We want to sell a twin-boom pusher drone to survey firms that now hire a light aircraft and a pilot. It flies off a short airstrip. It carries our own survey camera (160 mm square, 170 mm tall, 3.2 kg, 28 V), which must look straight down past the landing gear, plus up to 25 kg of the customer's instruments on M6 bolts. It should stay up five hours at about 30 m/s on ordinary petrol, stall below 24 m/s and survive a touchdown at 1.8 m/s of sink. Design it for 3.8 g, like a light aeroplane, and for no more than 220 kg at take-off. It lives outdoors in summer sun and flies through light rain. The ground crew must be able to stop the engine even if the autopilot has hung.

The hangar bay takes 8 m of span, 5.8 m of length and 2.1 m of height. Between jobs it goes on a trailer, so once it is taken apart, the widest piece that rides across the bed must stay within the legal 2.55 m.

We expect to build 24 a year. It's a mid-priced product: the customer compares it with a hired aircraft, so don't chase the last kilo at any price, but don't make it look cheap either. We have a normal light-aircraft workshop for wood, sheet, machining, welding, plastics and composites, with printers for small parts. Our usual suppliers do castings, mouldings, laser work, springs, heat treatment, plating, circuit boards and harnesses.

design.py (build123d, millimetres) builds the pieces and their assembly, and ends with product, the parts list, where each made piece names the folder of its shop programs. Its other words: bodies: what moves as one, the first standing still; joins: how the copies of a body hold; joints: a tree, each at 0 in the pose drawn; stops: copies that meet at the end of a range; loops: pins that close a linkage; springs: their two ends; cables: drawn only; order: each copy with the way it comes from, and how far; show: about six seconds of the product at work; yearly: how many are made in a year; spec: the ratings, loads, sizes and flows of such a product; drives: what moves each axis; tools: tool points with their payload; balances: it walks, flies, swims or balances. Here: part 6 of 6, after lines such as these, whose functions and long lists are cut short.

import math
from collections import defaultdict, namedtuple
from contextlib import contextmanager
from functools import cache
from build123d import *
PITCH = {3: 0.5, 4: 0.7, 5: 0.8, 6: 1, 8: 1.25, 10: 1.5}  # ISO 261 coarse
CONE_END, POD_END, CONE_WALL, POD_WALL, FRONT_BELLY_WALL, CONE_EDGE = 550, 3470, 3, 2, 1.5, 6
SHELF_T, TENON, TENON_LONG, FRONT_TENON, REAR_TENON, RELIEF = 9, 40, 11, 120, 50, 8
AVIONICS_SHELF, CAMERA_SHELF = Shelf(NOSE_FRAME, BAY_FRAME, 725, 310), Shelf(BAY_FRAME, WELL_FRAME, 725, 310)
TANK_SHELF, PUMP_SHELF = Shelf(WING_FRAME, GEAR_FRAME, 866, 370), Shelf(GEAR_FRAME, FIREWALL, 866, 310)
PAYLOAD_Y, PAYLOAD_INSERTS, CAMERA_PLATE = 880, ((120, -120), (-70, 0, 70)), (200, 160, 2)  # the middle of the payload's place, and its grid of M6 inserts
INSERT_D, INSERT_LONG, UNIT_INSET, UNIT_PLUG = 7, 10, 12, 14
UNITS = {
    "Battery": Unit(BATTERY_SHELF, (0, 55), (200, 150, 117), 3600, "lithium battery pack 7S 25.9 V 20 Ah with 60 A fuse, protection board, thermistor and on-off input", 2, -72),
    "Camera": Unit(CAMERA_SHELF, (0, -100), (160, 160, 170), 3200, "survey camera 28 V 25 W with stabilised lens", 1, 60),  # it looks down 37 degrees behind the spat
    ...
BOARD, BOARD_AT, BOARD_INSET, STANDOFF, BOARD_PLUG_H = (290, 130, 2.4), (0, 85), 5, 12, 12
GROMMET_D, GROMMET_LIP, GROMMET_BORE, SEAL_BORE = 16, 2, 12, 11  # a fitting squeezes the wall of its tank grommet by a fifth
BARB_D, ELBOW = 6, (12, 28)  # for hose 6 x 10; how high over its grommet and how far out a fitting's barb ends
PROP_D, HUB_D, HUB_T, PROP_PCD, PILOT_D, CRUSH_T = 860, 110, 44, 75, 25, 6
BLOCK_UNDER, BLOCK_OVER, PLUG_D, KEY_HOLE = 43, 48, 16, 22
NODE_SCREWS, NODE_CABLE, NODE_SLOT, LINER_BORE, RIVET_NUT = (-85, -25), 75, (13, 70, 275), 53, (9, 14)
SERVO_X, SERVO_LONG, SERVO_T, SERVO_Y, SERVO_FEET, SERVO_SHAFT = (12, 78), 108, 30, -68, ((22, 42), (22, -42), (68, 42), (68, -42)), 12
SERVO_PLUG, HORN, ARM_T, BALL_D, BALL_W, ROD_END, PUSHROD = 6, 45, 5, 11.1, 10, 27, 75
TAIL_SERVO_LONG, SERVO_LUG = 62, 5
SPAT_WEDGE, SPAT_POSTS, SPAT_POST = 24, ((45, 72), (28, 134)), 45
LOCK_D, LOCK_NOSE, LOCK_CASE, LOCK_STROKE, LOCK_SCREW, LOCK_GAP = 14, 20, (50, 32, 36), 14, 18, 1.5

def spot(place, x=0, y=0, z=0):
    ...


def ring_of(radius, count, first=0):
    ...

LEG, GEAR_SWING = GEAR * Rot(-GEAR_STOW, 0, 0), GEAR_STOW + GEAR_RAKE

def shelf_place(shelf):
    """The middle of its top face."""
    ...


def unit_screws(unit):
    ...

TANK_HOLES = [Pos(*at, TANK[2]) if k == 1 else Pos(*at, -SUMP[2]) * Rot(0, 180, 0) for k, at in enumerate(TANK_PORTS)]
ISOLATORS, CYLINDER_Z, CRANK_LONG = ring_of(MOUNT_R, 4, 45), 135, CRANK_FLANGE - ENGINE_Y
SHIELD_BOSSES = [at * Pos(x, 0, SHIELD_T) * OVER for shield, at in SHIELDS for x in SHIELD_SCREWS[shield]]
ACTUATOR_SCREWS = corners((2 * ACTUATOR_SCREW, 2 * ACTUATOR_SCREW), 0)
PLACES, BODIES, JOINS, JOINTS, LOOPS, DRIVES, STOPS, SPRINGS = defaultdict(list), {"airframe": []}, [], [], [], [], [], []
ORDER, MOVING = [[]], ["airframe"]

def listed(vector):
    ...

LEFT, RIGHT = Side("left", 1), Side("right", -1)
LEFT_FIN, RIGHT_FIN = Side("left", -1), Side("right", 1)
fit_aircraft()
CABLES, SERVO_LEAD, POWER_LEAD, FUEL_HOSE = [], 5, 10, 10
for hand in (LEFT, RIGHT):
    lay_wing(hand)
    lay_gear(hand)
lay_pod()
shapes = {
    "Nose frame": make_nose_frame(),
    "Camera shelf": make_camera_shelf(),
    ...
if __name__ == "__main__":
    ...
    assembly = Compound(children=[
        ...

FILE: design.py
        *[at * shapes["Flap edge strip"] for at in PLACES["Flap edge strip"]],  # Flap edge strip
        *[at * shapes["Vane rib"] for at in PLACES["Vane rib"]],  # Vane rib
        *[at * shapes["Horn"] for at in PLACES["Horn"]],  # Horn
        *[at * shapes["Hinge arm"] for at in PLACES["Hinge arm"]],  # Hinge arm
        *[at * shapes["Flap rod"] for at in PLACES["Flap rod"]],  # Flap rod
        *[at * shapes["Servo tray"] for at in PLACES["Servo tray"]],  # Servo tray
        *[at * shapes["Root rib"] for at in PLACES["Root rib"]],  # Root rib
        *[at * shapes["Box inner shell R"] for at in PLACES["Box inner shell R"]],  # Box inner shell R
        *[at * shapes["Box outer shell R"] for at in PLACES["Box outer shell R"]],  # Box outer shell R
        *[at * shapes["Centre lower skin R"] for at in PLACES["Centre lower skin R"]],  # Centre lower skin R
        *[at * shapes["Centre upper skin R"] for at in PLACES["Centre upper skin R"]],  # Centre upper skin R
        *[at * shapes["Nose cone"] for at in PLACES["Nose cone"]],  # Nose cone
        *[at * shapes["Camera plate"] for at in PLACES["Camera plate"]],  # Camera plate
        *[at * shapes["Avionics tray"] for at in PLACES["Avionics tray"]],  # Avionics tray
        *[at * shapes["Front belly L"] for at in PLACES["Front belly L"]],  # Front belly L
        *[at * shapes["Front belly R"] for at in PLACES["Front belly R"]],  # Front belly R
        *[at * shapes["Front deck"] for at in PLACES["Front deck"]],  # Front deck
        *[at * shapes["Middle deck"] for at in PLACES["Middle deck"]],  # Middle deck
        *[at * shapes["Front arch"] for at in PLACES["Front arch"]],  # Front arch
        *[at * shapes["Rear deck"] for at in PLACES["Rear deck"]],  # Rear deck
        *[at * shapes["Rear arch"] for at in PLACES["Rear arch"]],  # Rear arch
        *[at * shapes["Cowl arch"] for at in PLACES["Cowl arch"]],  # Cowl arch
        *[at * shapes["Rear belly L"] for at in PLACES["Rear belly L"]],  # Rear belly L
        *[at * shapes["Rear belly R"] for at in PLACES["Rear belly R"]],  # Rear belly R
        *[at * shapes["Front side panel L"] for at in PLACES["Front side panel L"]],  # Front side panel L
        *[at * shapes["Rear side panel L"] for at in PLACES["Rear side panel L"]],  # Rear side panel L
        *[at * shapes["Front side panel R"] for at in PLACES["Front side panel R"]],  # Front side panel R
        *[at * shapes["Rear side panel R"] for at in PLACES["Rear side panel R"]],  # Rear side panel R
        *[at * shapes["Boom root"] for at in PLACES["Boom root"]],  # Boom root
        *[at * shapes["Plug ring"] for at in PLACES["Plug ring"]],  # Plug ring
        *[at * shapes["Boom"] for at in PLACES["Boom"]],  # Boom
        *[at * shapes["Boom reducer"] for at in PLACES["Boom reducer"]],  # Boom reducer
        *[at * shapes["Boom liner"] for at in PLACES["Boom liner"]],  # Boom liner
        *[at * shapes["Front ring"] for at in PLACES["Front ring"]],  # Front ring
        *[at * shapes["Middle ring"] for at in PLACES["Middle ring"]],  # Middle ring
        *[at * shapes["Upper sleeve"] for at in PLACES["Upper sleeve"]],  # Upper sleeve
        *[at * shapes["Lower sleeve"] for at in PLACES["Lower sleeve"]],  # Lower sleeve
        *[at * shapes["Tail spar"] for at in PLACES["Tail spar"]],  # Tail spar
        *[at * shapes["Tail rib"] for at in PLACES["Tail rib"]],  # Tail rib
        *[at * shapes["Elevator web"] for at in PLACES["Elevator web"]],  # Elevator web
        *[at * shapes["Tail nose rail"] for at in PLACES["Tail nose rail"]],  # Tail nose rail
        *[at * shapes["Tail stringer"] for at in PLACES["Tail stringer"]],  # Tail stringer
        *[at * shapes["Tailplane lower skin"] for at in PLACES["Tailplane lower skin"]],  # Tailplane lower skin
        *[at * shapes["Tailplane upper skin"] for at in PLACES["Tailplane upper skin"]],  # Tailplane upper skin
        *[at * shapes["Tail body shell L"] for at in PLACES["Tail body shell L"]],  # Tail body shell L
        *[at * shapes["Tail body shell R"] for at in PLACES["Tail body shell R"]],  # Tail body shell R
        *[at * shapes["Elevator skin"] for at in PLACES["Elevator skin"]],  # Elevator skin
        *[at * shapes["Elevator edge strip"] for at in PLACES["Elevator edge strip"]],  # Elevator edge strip
        *[at * shapes["Elevator rod"] for at in PLACES["Elevator rod"]],  # Elevator rod
        *[at * shapes["Tail node L"] for at in PLACES["Tail node L"]],  # Tail node L
        *[at * shapes["Node cap"] for at in PLACES["Node cap"]],  # Node cap
        *[at * shapes["Node plug"] for at in PLACES["Node plug"]],  # Node plug
        *[at * shapes["Fin spar"] for at in PLACES["Fin spar"]],  # Fin spar
        *[at * shapes["Fin rib 1"] for at in PLACES["Fin rib 1"]],  # Fin rib 1
        *[at * shapes["Fin rib 2"] for at in PLACES["Fin rib 2"]],  # Fin rib 2
        *[at * shapes["Fin rib 3"] for at in PLACES["Fin rib 3"]],  # Fin rib 3
        *[at * shapes["Rudder web"] for at in PLACES["Rudder web"]],  # Rudder web
        *[at * shapes["Fin nose rail"] for at in PLACES["Fin nose rail"]],  # Fin nose rail
        *[at * shapes["Fin root rib"] for at in PLACES["Fin root rib"]],  # Fin root rib
        *[at * shapes["Fin outer skin L"] for at in PLACES["Fin outer skin L"]],  # Fin outer skin L
        *[at * shapes["Fin tip rib"] for at in PLACES["Fin tip rib"]],  # Fin tip rib
        *[at * shapes["Fin inner skin L"] for at in PLACES["Fin inner skin L"]],  # Fin inner skin L
        *[at * shapes["Rudder skin"] for at in PLACES["Rudder skin"]],  # Rudder skin
        *[at * shapes["Rudder edge strip"] for at in PLACES["Rudder edge strip"]],  # Rudder edge strip
        *[at * shapes["Rudder rod"] for at in PLACES["Rudder rod"]],  # Rudder rod
        *[at * shapes["Keel rib"] for at in PLACES["Keel rib"]],  # Keel rib
        *[at * shapes["Keel shell L"] for at in PLACES["Keel shell L"]],  # Keel shell L
        *[at * shapes["Keel shell R"] for at in PLACES["Keel shell R"]],  # Keel shell R
        *[at * shapes["Tail node R"] for at in PLACES["Tail node R"]],  # Tail node R
        *[at * shapes["Fin outer skin R"] for at in PLACES["Fin outer skin R"]],  # Fin outer skin R
        *[at * shapes["Fin inner skin R"] for at in PLACES["Fin inner skin R"]],  # Fin inner skin R
        *[at * shapes["Outer spar"] for at in PLACES["Outer spar"]],  # Outer spar
        *[at * shapes["Tip spar"] for at in PLACES["Tip spar"]],  # Tip spar
        *[at * shapes["Spar reducer"] for at in PLACES["Spar reducer"]],  # Spar reducer
        *[at * shapes["Outer rib 1"] for at in PLACES["Outer rib 1"]],  # Outer rib 1
        *[at * shapes["Outer rib 2"] for at in PLACES["Outer rib 2"]],  # Outer rib 2
        *[at * shapes["Outer rib 3"] for at in PLACES["Outer rib 3"]],  # Outer rib 3
        *[at * shapes["Outer rib 4"] for at in PLACES["Outer rib 4"]],  # Outer rib 4
        *[at * shapes["Outer rib 5"] for at in PLACES["Outer rib 5"]],  # Outer rib 5
        *[at * shapes["Outer rib 6"] for at in PLACES["Outer rib 6"]],  # Outer rib 6
        *[at * shapes["Outer rib 7"] for at in PLACES["Outer rib 7"]],  # Outer rib 7
        *[at * shapes["Tip rib"] for at in PLACES["Tip rib"]],  # Tip rib
        *[at * shapes["Knee joiner L"] for at in PLACES["Knee joiner L"]],  # Knee joiner L
        *[at * shapes["Rear pin"] for at in PLACES["Rear pin"]],  # Rear pin
        *[at * shapes["Aileron web"] for at in PLACES["Aileron web"]],  # Aileron web
        *[at * shapes["Outer nose rail"] for at in PLACES["Outer nose rail"]],  # Outer nose rail
        *[at * shapes["Outer stringer"] for at in PLACES["Outer stringer"]],  # Outer stringer
        *[at * shapes["Outer lower skin L"] for at in PLACES["Outer lower skin L"]],  # Outer lower skin L
        *[at * shapes["Outer upper skin L"] for at in PLACES["Outer upper skin L"]],  # Outer upper skin L
        *[at * shapes["Aileron skin"] for at in PLACES["Aileron skin"]],  # Aileron skin
        *[at * shapes["Aileron edge strip"] for at in PLACES["Aileron edge strip"]],  # Aileron edge strip
        *[at * shapes["Aileron rod"] for at in PLACES["Aileron rod"]],  # Aileron rod
        *[at * shapes["Cap rib"] for at in PLACES["Cap rib"]],  # Cap rib
        *[at * shapes["Tip lower shell L"] for at in PLACES["Tip lower shell L"]],  # Tip lower shell L
        *[at * shapes["Tip upper shell L"] for at in PLACES["Tip upper shell L"]],  # Tip upper shell L
        *[at * shapes["Knee joiner R"] for at in PLACES["Knee joiner R"]],  # Knee joiner R
        *[at * shapes["Outer lower skin R"] for at in PLACES["Outer lower skin R"]],  # Outer lower skin R
        *[at * shapes["Outer upper skin R"] for at in PLACES["Outer upper skin R"]],  # Outer upper skin R
        *[at * shapes["Tip lower shell R"] for at in PLACES["Tip lower shell R"]],  # Tip lower shell R
        *[at * shapes["Tip upper shell R"] for at in PLACES["Tip upper shell R"]],  # Tip upper shell R
        *[at * shapes["Spinner backplate"] for at in PLACES["Spinner backplate"]],  # Spinner backplate
        *[at * shapes["Crush plate"] for at in PLACES["Crush plate"]],  # Crush plate
        *[at * shapes["Spinner"] for at in PLACES["Spinner"]],  # Spinner
        *[at * shapes["Potted insert"] for at in PLACES["Potted insert"]],  # Potted insert
        *[at * shapes["Payload nut"] for at in PLACES["Payload nut"]],  # Payload nut
        *[at * shapes["Autopilot"] for at in PLACES["Autopilot"]],  # Autopilot
        *[at * shapes["Data radio"] for at in PLACES["Data radio"]],  # Data radio
        *[at * shapes["Board standoff"] for at in PLACES["Board standoff"]],  # Board standoff
        *[at * shapes["Satellite receiver"] for at in PLACES["Satellite receiver"]],  # Satellite receiver
        *[at * shapes["Tank grommet"] for at in PLACES["Tank grommet"]],  # Tank grommet
        *[at * shapes["Tank fitting"] for at in PLACES["Tank fitting"]],  # Tank fitting
        *[at * shapes["Vent valve"] for at in PLACES["Vent valve"]],  # Vent valve
        *[at * shapes["Level probe"] for at in PLACES["Level probe"]],  # Level probe
        *[at * shapes["Tank strap"] for at in PLACES["Tank strap"]],  # Tank strap
        *[at * shapes["Engine controller"] for at in PLACES["Engine controller"]],  # Engine controller
        *[at * shapes["Starter contactor"] for at in PLACES["Starter contactor"]],  # Starter contactor
        *[at * shapes["Fuel pump"] for at in PLACES["Fuel pump"]],  # Fuel pump
        *[at * shapes["Fill coupling"] for at in PLACES["Fill coupling"]],  # Fill coupling
        *[at * shapes["Panel nut"] for at in PLACES["Panel nut"]],  # Panel nut
        *[at * shapes["Journal bush"] for at in PLACES["Journal bush"]],  # Journal bush
        *[at * shapes["Gear actuator"] for at in PLACES["Gear actuator"]],  # Gear actuator
        *[at * shapes["Gear actuator output"] for at in PLACES["Gear actuator output"]],  # Gear actuator output
        *[at * shapes["Lock case"] for at in PLACES["Lock case"]],  # Lock case
        *[at * shapes["Lock bolt"] for at in PLACES["Lock bolt"]],  # Lock bolt
        *[at * shapes["Leg bush"] for at in PLACES["Leg bush"]],  # Leg bush
        *[at * shapes["Strut cartridge"] for at in PLACES["Strut cartridge"]],  # Strut cartridge
        *[at * shapes["Strut cartridge rod"] for at in PLACES["Strut cartridge rod"]],  # Strut cartridge rod
        *[at * shapes["Wheel brake"] for at in PLACES["Wheel brake"]],  # Wheel brake
        *[at * shapes["Main hub"] for at in PLACES["Main hub"]],  # Main hub
        *[at * shapes["Main tyre"] for at in PLACES["Main tyre"]],  # Main tyre
        *[at * shapes["Bearing 6004 outer ring"] for at in PLACES["Bearing 6004 outer ring"]],  # Bearing 6004 outer ring
        *[at * shapes["Bearing 6004 inner ring"] for at in PLACES["Bearing 6004 inner ring"]],  # Bearing 6004 inner ring
        *[at * shapes["Cable tie"] for at in PLACES["Cable tie"]],  # Cable tie
        *[at * shapes["Slider bush"] for at in PLACES["Slider bush"]],  # Slider bush
        *[at * shapes["Damper"] for at in PLACES["Damper"]],  # Damper
        *[at * shapes["Damper rod"] for at in PLACES["Damper rod"]],  # Damper rod
        *[at * shapes["Steering bush"] for at in PLACES["Steering bush"]],  # Steering bush
        *[at * shapes["Servo"] for at in PLACES["Servo"]],  # Servo
        *[at * shapes["Servo arm"] for at in PLACES["Servo arm"]],  # Servo arm
        *[at * shapes["Pushrod"] for at in PLACES["Pushrod"]],  # Pushrod
        *[at * shapes["Rod end"] for at in PLACES["Rod end"]],  # Rod end
        *[at * shapes["Rod end ball"] for at in PLACES["Rod end ball"]],  # Rod end ball
        *[at * shapes["Spat post"] for at in PLACES["Spat post"]],  # Spat post
        *[at * shapes["Nose hub"] for at in PLACES["Nose hub"]],  # Nose hub
        *[at * shapes["Nose tyre"] for at in PLACES["Nose tyre"]],  # Nose tyre
        *[at * shapes["Bearing 6002 outer ring"] for at in PLACES["Bearing 6002 outer ring"]],  # Bearing 6002 outer ring
        *[at * shapes["Bearing 6002 inner ring"] for at in PLACES["Bearing 6002 inner ring"]],  # Bearing 6002 inner ring
        *[at * shapes["Battery"] for at in PLACES["Battery"]],  # Battery
        *[at * shapes["Firewall grommet"] for at in PLACES["Firewall grommet"]],  # Firewall grommet
        *[at * shapes["Engine"] for at in PLACES["Engine"]],  # Engine
        *[at * shapes["Crankshaft"] for at in PLACES["Crankshaft"]],  # Crankshaft
        *[at * shapes["Isolator"] for at in PLACES["Isolator"]],  # Isolator
        *[at * shapes["Isolator cap"] for at in PLACES["Isolator cap"]],  # Isolator cap
        *[at * shapes["Receptacle"] for at in PLACES["Receptacle"]],  # Receptacle
        *[at * shapes["Cable plug"] for at in PLACES["Cable plug"]],  # Cable plug
        *[at * shapes["Hinge bush"] for at in PLACES["Hinge bush"]],  # Hinge bush
        *[at * shapes["Tee nut"] for at in PLACES["Tee nut"]],  # Tee nut
        *[at * shapes["Arming switch"] for at in PLACES["Arming switch"]],  # Arming switch
        *[at * shapes["Pitot port"] for at in PLACES["Pitot port"]],  # Pitot port
        *[at * shapes["Static port"] for at in PLACES["Static port"]],  # Static port
        *[at * shapes["Camera"] for at in PLACES["Camera"]],  # Camera
        *[at * shapes["Tail servo"] for at in PLACES["Tail servo"]],  # Tail servo
        *[at * shapes["Tail servo arm"] for at in PLACES["Tail servo arm"]],  # Tail servo arm
        *[at * shapes["Node grommet"] for at in PLACES["Node grommet"]],  # Node grommet
        *[at * shapes["Rivet nut"] for at in PLACES["Rivet nut"]],  # Rivet nut
        *[at * shapes["Propeller"] for at in PLACES["Propeller"]],  # Propeller
        *[at * shapes["Button screw M4x10"] for at in PLACES["Button screw M4x10"]],  # Button screw M4x10
        *[at * shapes["Button screw M4x16"] for at in PLACES["Button screw M4x16"]],  # Button screw M4x16
        *[at * shapes["Button screw M4x20"] for at in PLACES["Button screw M4x20"]],  # Button screw M4x20
        *[at * shapes["Button screw M5x10"] for at in PLACES["Button screw M5x10"]],  # Button screw M5x10
        *[at * shapes["Button screw M5x20"] for at in PLACES["Button screw M5x20"]],  # Button screw M5x20
        *[at * shapes["Button screw M6x12"] for at in PLACES["Button screw M6x12"]],  # Button screw M6x12
        *[at * shapes["Button screw M6x16"] for at in PLACES["Button screw M6x16"]],  # Button screw M6x16
        *[at * shapes["Button screw M8x16"] for at in PLACES["Button screw M8x16"]],  # Button screw M8x16
        *[at * shapes["Button screw M8x90"] for at in PLACES["Button screw M8x90"]],  # Button screw M8x90
        *[at * shapes["Cap screw M3x8"] for at in PLACES["Cap screw M3x8"]],  # Cap screw M3x8
        *[at * shapes["Cap screw M3x14"] for at in PLACES["Cap screw M3x14"]],  # Cap screw M3x14
        *[at * shapes["Cap screw M5x16"] for at in PLACES["Cap screw M5x16"]],  # Cap screw M5x16
        *[at * shapes["Cap screw M5x20"] for at in PLACES["Cap screw M5x20"]],  # Cap screw M5x20
        *[at * shapes["Cap screw M5x25"] for at in PLACES["Cap screw M5x25"]],  # Cap screw M5x25
        *[at * shapes["Cap screw M6x16"] for at in PLACES["Cap screw M6x16"]],  # Cap screw M6x16
        *[at * shapes["Cap screw M6x20"] for at in PLACES["Cap screw M6x20"]],  # Cap screw M6x20
        *[at * shapes["Cap screw M6x25"] for at in PLACES["Cap screw M6x25"]],  # Cap screw M6x25
        *[at * shapes["Cap screw M6x30"] for at in PLACES["Cap screw M6x30"]],  # Cap screw M6x30
        *[at * shapes["Cap screw M8x20"] for at in PLACES["Cap screw M8x20"]],  # Cap screw M8x20
        *[at * shapes["Cap screw M8x25"] for at in PLACES["Cap screw M8x25"]],  # Cap screw M8x25
        *[at * shapes["Cap screw M8x30"] for at in PLACES["Cap screw M8x30"]],  # Cap screw M8x30
        *[at * shapes["Cap screw M8x45"] for at in PLACES["Cap screw M8x45"]],  # Cap screw M8x45
        *[at * shapes["Cap screw M8x75"] for at in PLACES["Cap screw M8x75"]],  # Cap screw M8x75
        *[at * shapes["Cap screw M8x100"] for at in PLACES["Cap screw M8x100"]],  # Cap screw M8x100
        *[at * shapes["Cap screw M8x110"] for at in PLACES["Cap screw M8x110"]],  # Cap screw M8x110
        *[at * shapes["Hexagon screw M8x80"] for at in PLACES["Hexagon screw M8x80"]],  # Hexagon screw M8x80
        *[at * shapes["Dowel 4x8"] for at in PLACES["Dowel 4x8"]],  # Dowel 4x8
        *[at * shapes["Dowel 6x8"] for at in PLACES["Dowel 6x8"]],  # Dowel 6x8
        *[at * shapes["Dowel 6x26"] for at in PLACES["Dowel 6x26"]],  # Dowel 6x26
        *[at * shapes["Dowel 6x45"] for at in PLACES["Dowel 6x45"]],  # Dowel 6x45
        *[at * shapes["Dowel 6x50"] for at in PLACES["Dowel 6x50"]],  # Dowel 6x50
        *[at * shapes["Dowel 6x60"] for at in PLACES["Dowel 6x60"]],  # Dowel 6x60
        *[at * shapes["Dowel 8x50"] for at in PLACES["Dowel 8x50"]],  # Dowel 8x50
        *[at * shapes["Dowel 8x60"] for at in PLACES["Dowel 8x60"]],  # Dowel 8x60
        *[at * shapes["Dowel 8x70"] for at in PLACES["Dowel 8x70"]],  # Dowel 8x70
        *[at * shapes["Dowel 10x50"] for at in PLACES["Dowel 10x50"]],  # Dowel 10x50
        *[at * shapes["Dowel 10x55"] for at in PLACES["Dowel 10x55"]],  # Dowel 10x55
        *[at * shapes["Jam nut"] for at in PLACES["Jam nut"]],  # Jam nut
        *[at * shapes["Large washer M6"] for at in PLACES["Large washer M6"]],  # Large washer M6
        *[at * shapes["Large washer M8"] for at in PLACES["Large washer M8"]],  # Large washer M8
        *[at * shapes["Lock nut M8"] for at in PLACES["Lock nut M8"]],  # Lock nut M8
        *[at * shapes["Washer M5"] for at in PLACES["Washer M5"]],  # Washer M5
        *[at * shapes["Washer M8"] for at in PLACES["Washer M8"]],  # Washer M8
    ])

GREY = "#a0a0a0 paint"
STOCK = {  # material and finish of each made piece, by the words of its name
    ("ASA", "#a0a0a0 plastic"): ("deck", "belly", "side panel", "upper skin", "lower skin", "Fin outer skin", "Fin inner skin", "shell", "Upper sleeve", "Lower sleeve"),
    ("HDPE", "#a0a0a0 plastic"): ("Nose cone",),
    ("HDPE", "white plastic"): ("Fuel tank",),
    ("FR4", "green plastic"): ("Power board",),
    ("aluminium 5052-H32", GREY): ("Flap skin", "Aileron skin", "Elevator skin", "Rudder skin", "Servo tray"),
    ("aluminium 5052-H32", "aluminium"): ("Splash shield", "Cylinder shield", "Silencer shield", "Camera plate", "Avionics tray"),
    ("mild steel S235", "zinc steel"): ("Trim weight",),
    ("aluminium 6061-T6", "aluminium"): ("Root rib", "Boom rib", "Vane rib", "Knee joiner", "longeron", "nose rail", "stringer", "Socket block", "Boom liner", "Boom brace", "Node cap", "reducer",
                                         "seat", "cheek", "Leg plug", "Node plug", "Leg cap", "Steering", "spacer", "axle collar", "Crush plate", "backplate", "Gear plate"),
    ("aluminium 6061-T6", GREY): ("Horn", "Hinge arm", "Tail node", "Nose leg", "Spinner"),
    ("aluminium 7075-T6", "aluminium"): ("spar", "doubler", "Spar sleeve", "link", "Leg collar", "Boom", "Rear pin", "yoke", "Gear beam", "Trunnion", "Main leg", "Piston", "Down stop", "Knuckle", "spool", " rod"),
    ("stainless steel 304", "stainless steel"): ("Fire shield",),
    ("alloy steel 42CrMo4", "blackened steel"): ("axle", "Root joiner"),
    ("structural steel S355", "black paint"): ("Mount", "Fork half"),
    ("spring steel", "steel"): ("Leg spring",),
    ("spruce", "spruce"): ("edge strip",),
    ("plywood", GREY): ("Fin tip rib", "Trailing rib", "Box end plate"),
    ("plywood", "plywood"): ("frame", "Firewall", "shelf", "cleat", "rib", "web", "former", "ring", "bearer", "arch", "Hinge block", "bracket")}


def threads(d, *runs, male=False, pitch=None):
    return [{"male": male, "d": d, "pitch": pitch or PITCH[d], "from": list(start), "to": list(end)} for start, end in runs]


def bought(name, material, finish, grams, **more):
    return {"bought": name, "material": material, "finish": finish, "grams": grams, **more}


SERVO_NAME = "brushless servo 28 V 4 A 20 N m with steel gears, magnetic encoder, PWM input and lever, IP67"
TAIL_SERVO_NAME = "brushless servo 28 V 2.5 A 12 N m with steel gears, magnetic encoder, PWM input and lever, IP67"
ARM_THREAD = threads(5, ((BALL_W / 2, 0, -HORN), (BALL_W / 2 + ARM_T, 0, -HORN)))
ACTUATOR_NAME = "worm gear actuator 28 V 4 A 90 N m, self-locking, with encoder, PWM inputs and outputs for a lock and a wheel brake"
LOCK_NAME = "bistable solenoid lock bolt 28 V 1 A, hardened bolt 14 mm, stroke 14 mm, with position switch"
CARTRIDGE_NAME = "gas-oil landing strut cartridge 28 x 320, stroke 120 mm, 450 N preload, 2.5 kN at 2.3 m/s"
DAMPER_NAME = "oil damper with spring seat and rubber end cushion, stroke 60 mm, 600 N at 2 m/s"
ISOLATOR_NAME = "two-part fail-safe engine isolator 40 / 32 with steel sleeve, for an M8 through bolt"
ENGINE_NAME = "fan-cooled two-stroke boxer engine 18 kW with 28 V starter-generator, injection, throttle servo, sensors, silencer, tailpipe and hot air duct"
BOUGHT = {
    "Servo": bought(SERVO_NAME, "aluminium", "black paint", 590, threads=threads(4, *[((x, y, -SERVO_T / 2), (x, y, SERVO_T / 2)) for x, y in SERVO_FEET])),
    "Servo arm": bought(SERVO_NAME, "steel", "steel", 40, threads=ARM_THREAD),
    "Tail servo": bought(TAIL_SERVO_NAME, "aluminium", "black paint", 300,
                         threads=threads(4, *[((x, y, face * SERVO_T / 2), (x, y, face * (SERVO_T / 2 - SERVO_LUG))) for x, y in SERVO_FEET for face in (1, -1)])),
    "Tail servo arm": bought(TAIL_SERVO_NAME, "steel", "steel", 40, threads=ARM_THREAD),
    "Rod end": bought("rod end M5 with wide ball", "steel", "zinc steel", 14, threads=threads(5, ((0, -ROD_END, 0), (0, 12 - ROD_END, 0)))),
    "Rod end ball": bought("rod end M5 with wide ball", "steel", "chrome", 4),
    "Gear actuator": bought(ACTUATOR_NAME, "aluminium", "black paint", 1500, threads=threads(6, *[((x, y, 0), (x, y, 14)) for x, y in ACTUATOR_SCREWS])),
    "Gear actuator output": bought(ACTUATOR_NAME, "steel", "steel", 150),
    "Engine": bought(ENGINE_NAME, "aluminium", "aluminium", 9600, threads=threads(8, *[((x, y, 0), (x, y, 12)) for x, y in ISOLATORS])
                     + threads(5, *[(listed(at.position), listed(spot(at, 0, 0, -12))) for at in SHIELD_BOSSES])),
    "Crankshaft": bought(ENGINE_NAME, "steel", "steel", 1800, threads=threads(8, *[((x, y, 0), (x, y, -12)) for x, y in ring_of(PROP_PCD / 2, 6, 30)])),
    "Isolator": bought(ISOLATOR_NAME, "rubber", "black rubber", 40),
    "Isolator cap": bought(ISOLATOR_NAME, "rubber", "black rubber", 15),
    "Lock case": bought(LOCK_NAME, "steel", "blackened steel", 230, threads=threads(5, *[((x, 0, 0), (x, 0, 13)) for x in (LOCK_SCREW, -LOCK_SCREW)])),
    "Lock bolt": bought(LOCK_NAME, "steel", "steel", 60),
    "Strut cartridge": bought(CARTRIDGE_NAME, "steel", "black paint", 300),
    "Strut cartridge rod": bought(CARTRIDGE_NAME, "steel", "chrome", 130),
    "Damper": bought(DAMPER_NAME, "aluminium", "black paint", 110),
    "Damper rod": bought(DAMPER_NAME, "steel", "chrome", 45),
    "Leg bush": bought("filament-wound glass-epoxy plain bush 40 x 48 x 30 with PTFE liner", "glass fibre", "black plastic", 30),
    "Slider bush": bought("filament-wound glass-epoxy plain bush 50 x 54 x 20 with sliding liner", "glass fibre", "black plastic", 12),
    "Propeller": bought("two-blade pusher propeller 34 x 26 inch, carbon, six bolts on PCD 75", "carbon fibre", "#808080 paint", 1100),
    "Main hub": bought("aircraft wheel 254 x 76 with tyre and brake disc", "aluminium", "aluminium", 650),
    "Main tyre": bought("aircraft wheel 254 x 76 with tyre and brake disc", "rubber", "black rubber", 800),
    "Nose hub": bought("aircraft wheel 200 x 50 with tyre", "aluminium", "aluminium", 300),
    "Nose tyre": bought("aircraft wheel 200 x 50 with tyre", "rubber", "black rubber", 400),
    "Wheel brake": bought("motor-driven disc brake 28 V 2 A 45 N m, holds without current", "steel", "blackened steel", 450),
    "Large washer M6": bought("large washer ISO 7093 M6", "steel", "zinc steel", 3),
    "Large washer M8": bought("large washer ISO 7093 M8", "steel", "zinc steel", 6),
    "Hinge bush": bought("flanged polymer bush 6 x 8 x 11", "acetal (POM)", "grey plastic", 0.4),
    "Journal bush": bought("flanged plain bush 30 x 34 x 12", "bronze", "bronze", 26),
    "Steering bush": bought("flanged plain bush 60 x 65 x 12", "bronze", "bronze", 60),
    "Potted insert": bought("potting insert M4 x 10", "brass", "brass", 2, threads=threads(4, ((0, 0, 0), (0, 0, -INSERT_LONG)))),
    "Rivet nut": bought("knurled flush rivet nut M6", "steel", "zinc steel", 3, threads=threads(6, ((0, 0, 0), (0, 0, -RIVET_NUT[1])))),
    "Tee nut": bought("knurled press-in tee nut M5", "steel", "zinc steel", 3, threads=threads(5, ((0, 0, 0.5 - CONE_WALL), (0, 0, 5)))),
    "Payload nut": bought("knurled press-in tee nut M6", "steel", "zinc steel", 5, threads=threads(6, ((0, 0, 0.5 - SHELF_T), (0, 0, 1.3)))),
    "Board standoff": bought("hexagon spacer M3 x 12, tapped through", "brass", "brass", 2, threads=threads(3, ((0, 0, 0), (0, 0, STANDOFF)))),
    "Spat post": bought("hexagon spacer M5 x 45, tapped through", "aluminium", "aluminium", 5, threads=threads(5, ((0, 0, 0), (0, 0, SPAT_POST)))),
    "Tank grommet": bought("fuel tank grommet 16 / 11, FKM", "rubber FKM", "black rubber", 2),
    "Tank fitting": bought("push-in tank elbow with finger strainer and 6 mm barb", "aluminium", "aluminium", 20),
    "Vent valve": bought("push-in tank vent with float and roll-over valve and 6 mm barb", "aluminium", "aluminium", 20),
    "Fill coupling": bought("self-sealing bulkhead fuel coupling M16 x 1 with FKM valve and 6 mm barb", "aluminium", "aluminium", 30, threads=threads(PLUG_D, ((0, 0, 0), (0, 0, -16)), male=True, pitch=1)),
    "Level probe": bought("push-in capacitive fuel level probe 12 V with 0 to 5 V output", "aluminium", "aluminium", 90),
    "Tank strap": bought("webbing strap 25 mm with cam buckle, 1 kN", "fabric", "black fabric", 50, flexible=True),
    "Cable tie": bought("cable tie 4.8 x 200", "PA6", "black plastic", 1, flexible=True),
    "Receptacle": bought("keyed circular panel socket, 4 pins, 28 V 13 A", "PA6", "black plastic", 14, threads=threads(PLUG_D, ((0, 0, 0), (0, 0, -22)), male=True, pitch=1)),
    "Panel nut": bought("panel nut M16 x 1", "brass", "brass", 3, threads=threads(PLUG_D, ((0, 0, 0), (0, 0, 3)), pitch=1)),
    "Node grommet": bought("push-in cable grommet 16 / 12", "rubber", "black rubber", 1),
    "Firewall grommet": bought("snap-in grommet 16 / 12, flame-proof silicone", "silicone", "black silicone", 1),
    "Cable plug": bought("keyed circular cable plug, 4 pins, 28 V 13 A", "PA6", "black plastic", 18),
    "Arming switch": bought("snap-in sealed locking toggle switch 28 V 10 A, two poles, off - on - armed", "steel", "steel", 35),
    "Pitot port": bought("snap-in flush pitot port with hose barb", "aluminium", "aluminium", 5),
    "Static port": bought("snap-in flush static port with hose barb", "aluminium", "aluminium", 5),
    "Pushrod": {"bought": f"ROD M5x{PUSHROD}"}, "Jam nut": {"bought": "ISO4035 M5"}, "Lock nut M8": {"bought": "ISO7040 M8"},

    **{name: bought(unit.bought, "aluminium", "black paint", unit.grams, threads=threads(4, *[((x, y, 0), (x, y, 10)) for x, y in unit_screws(unit)]))
       for name, unit in UNITS.items()}}
STANDARDS = {"Cap screw": "ISO4762", "Button screw": "ISO7380", "Hexagon screw": "ISO4017", "Washer": "ISO7089", "Dowel": "ISO2338", "Bearing": "BEARING"}


def piece(name):
    for kind, standard in STANDARDS.items():
        if name.startswith(kind):
            return {"bought": f"{standard} {name[len(kind):].split()[0]}"}
    if name in BOUGHT:
        return BOUGHT[name]
    material, finish = next(stock for stock, words in STOCK.items() if any(word in name for word in words))
    return {"folder": name.lower().replace(" ", "_"), "material": material, "finish": finish}


def in_barb(number):
    return listed(spot(shelf_place(TANK_SHELF) * TANK_HOLES[number], 0, ELBOW[1] - 2, GROMMET_LIP + ELBOW[0]))


def both_sides(**values):
    return {f"{side} {name.replace('_', ' ')}": value for name, value in values.items() for side in ("left", "right")}


product = {
    "name": "Twin-boom survey UAV",
    "yearly": 24,
    "pieces": {name: piece(name) for name in PLACES},
    "bodies": BODIES,
    "joins": JOINS,
    "joints": JOINTS,
    "loops": LOOPS,
    "stops": STOPS,
    "springs": SPRINGS,
    "drives": DRIVES,
    # 28 V bus: the engine's generator gives 35 A through its controller and a 40 A fuse on the power board, the battery 60 A through its own fuse.
    # The board fuses each plug. No two loads share a signal wire: each has its own from the autopilot's plug, so a shorted lead takes only its own load.
    #   Wing plugs, 10 A: flap and aileron servo. Tail plugs, 7.5 A: elevator and rudder servo, through the boom. Steering plug, 5 A: steering servo.
    #   Each servo has its own driver and encoder, and takes a PWM signal.
    #   Gear plugs, 7.5 A: leg actuator, which drives its lock and its wheel brake; a PWM signal each for leg and brake, and the lock's switch comes back.
    #   Camera plug, 2 A, with trigger and serial line. Radio plug, 2 A, with serial line. Autopilot plug, 2 A.
    #   Engine plug, 5 A, behind the arming switch: engine controller, with ignition, injection, throttle, sensors, fuel pump and the contactor's coil, 3 A in all.
    #   Generator plug, 40 A, through the 50 A starter contactor: the controller's starter drive cranks with 27 A, 36 at most, and its regulator then feeds the bus.
    #   The contactor drops out with the engine plug, so the starter has no power unless the switch is at armed.
    #   Its CAN pair runs to the autopilot alone and is terminated in both units; the radio's termination wire stops the engine without the autopilot.
    #   Arming switch: off opens the battery by its on-off input; on leaves the controls live and the engine dead; armed feeds the engine plug too.
    # 12 V rail: a 0.5 A converter for 17 to 72 V feeds the satellite receiver (0.25 A fuse, serial line) and the level probe (0.1 A fuse, analogue).
    "cables": CABLES,
    # The centre of mass lies at y 2190 with the gear up and 2240 with it down, the fuel's at 2200 and the neutral point at 2295.
    "tools": [{"on": "Avionics shelf-1", "at": [0, PAYLOAD_Y, AVIONICS_SHELF.z + SHELF_T], "payload_kg": 25}],
    "balances": True,
    "order": ORDER[0],
    "show": [{"move": {"propeller": 720, "left aileron": 20, "right aileron": -20, **both_sides(elevator=-20)}, "seconds": 1, "steady": True},
             {"move": {"propeller": 1440, "left aileron": -20, "right aileron": 20, "left rudder": 25, "right rudder": -25, **both_sides(elevator=35)}, "seconds": 1, "steady": True},
             {"move": {"propeller": 2880, **both_sides(main_leg=GEAR_SWING, flap=35, aileron=0, elevator=25, rudder=0)}, "seconds": 2, "steady": True},
             {"move": {"propeller": 3060, **both_sides(leg_lock=LOCK_STROKE)}, "seconds": 0.25, "steady": True},
             {"move": {"propeller": 3600, "nose steering": 30, "nose wheel": 360, "left rudder": -25, "right rudder": 25, **both_sides(main_wheel=360, main_strut=50)}, "seconds": 0.75, "steady": True},
             {"move": {"propeller": 4320, "nose steering": -30, "nose wheel": 720, **both_sides(main_wheel=720, main_strut=20, rudder=0, elevator=0)}, "seconds": 1, "steady": True}],
    "spec": {"size": [7175, 5226, 1828], "volts": 28,
             "flows": [{"of": "petrol", "bar": 0.1, "in": in_barb(2), "out": in_barb(0), "bore": 4}],  # from the filler's hose through the tank to the pump's
             "grams": 125000,
             "loads": [{"on": "Avionics shelf-1", "newtons": 250, "way": [0, 0, -1]}, {"on": "Tank shelf-1", "newtons": 300, "way": [0, 0, -1]},  # payload and fuel
                       *({"joint": joint, "newton_metres": torque} for joint, torque in both_sides(flap=10, aileron=6, elevator=5, rudder=2.5).items())]}}  # air loads at 50 m/s
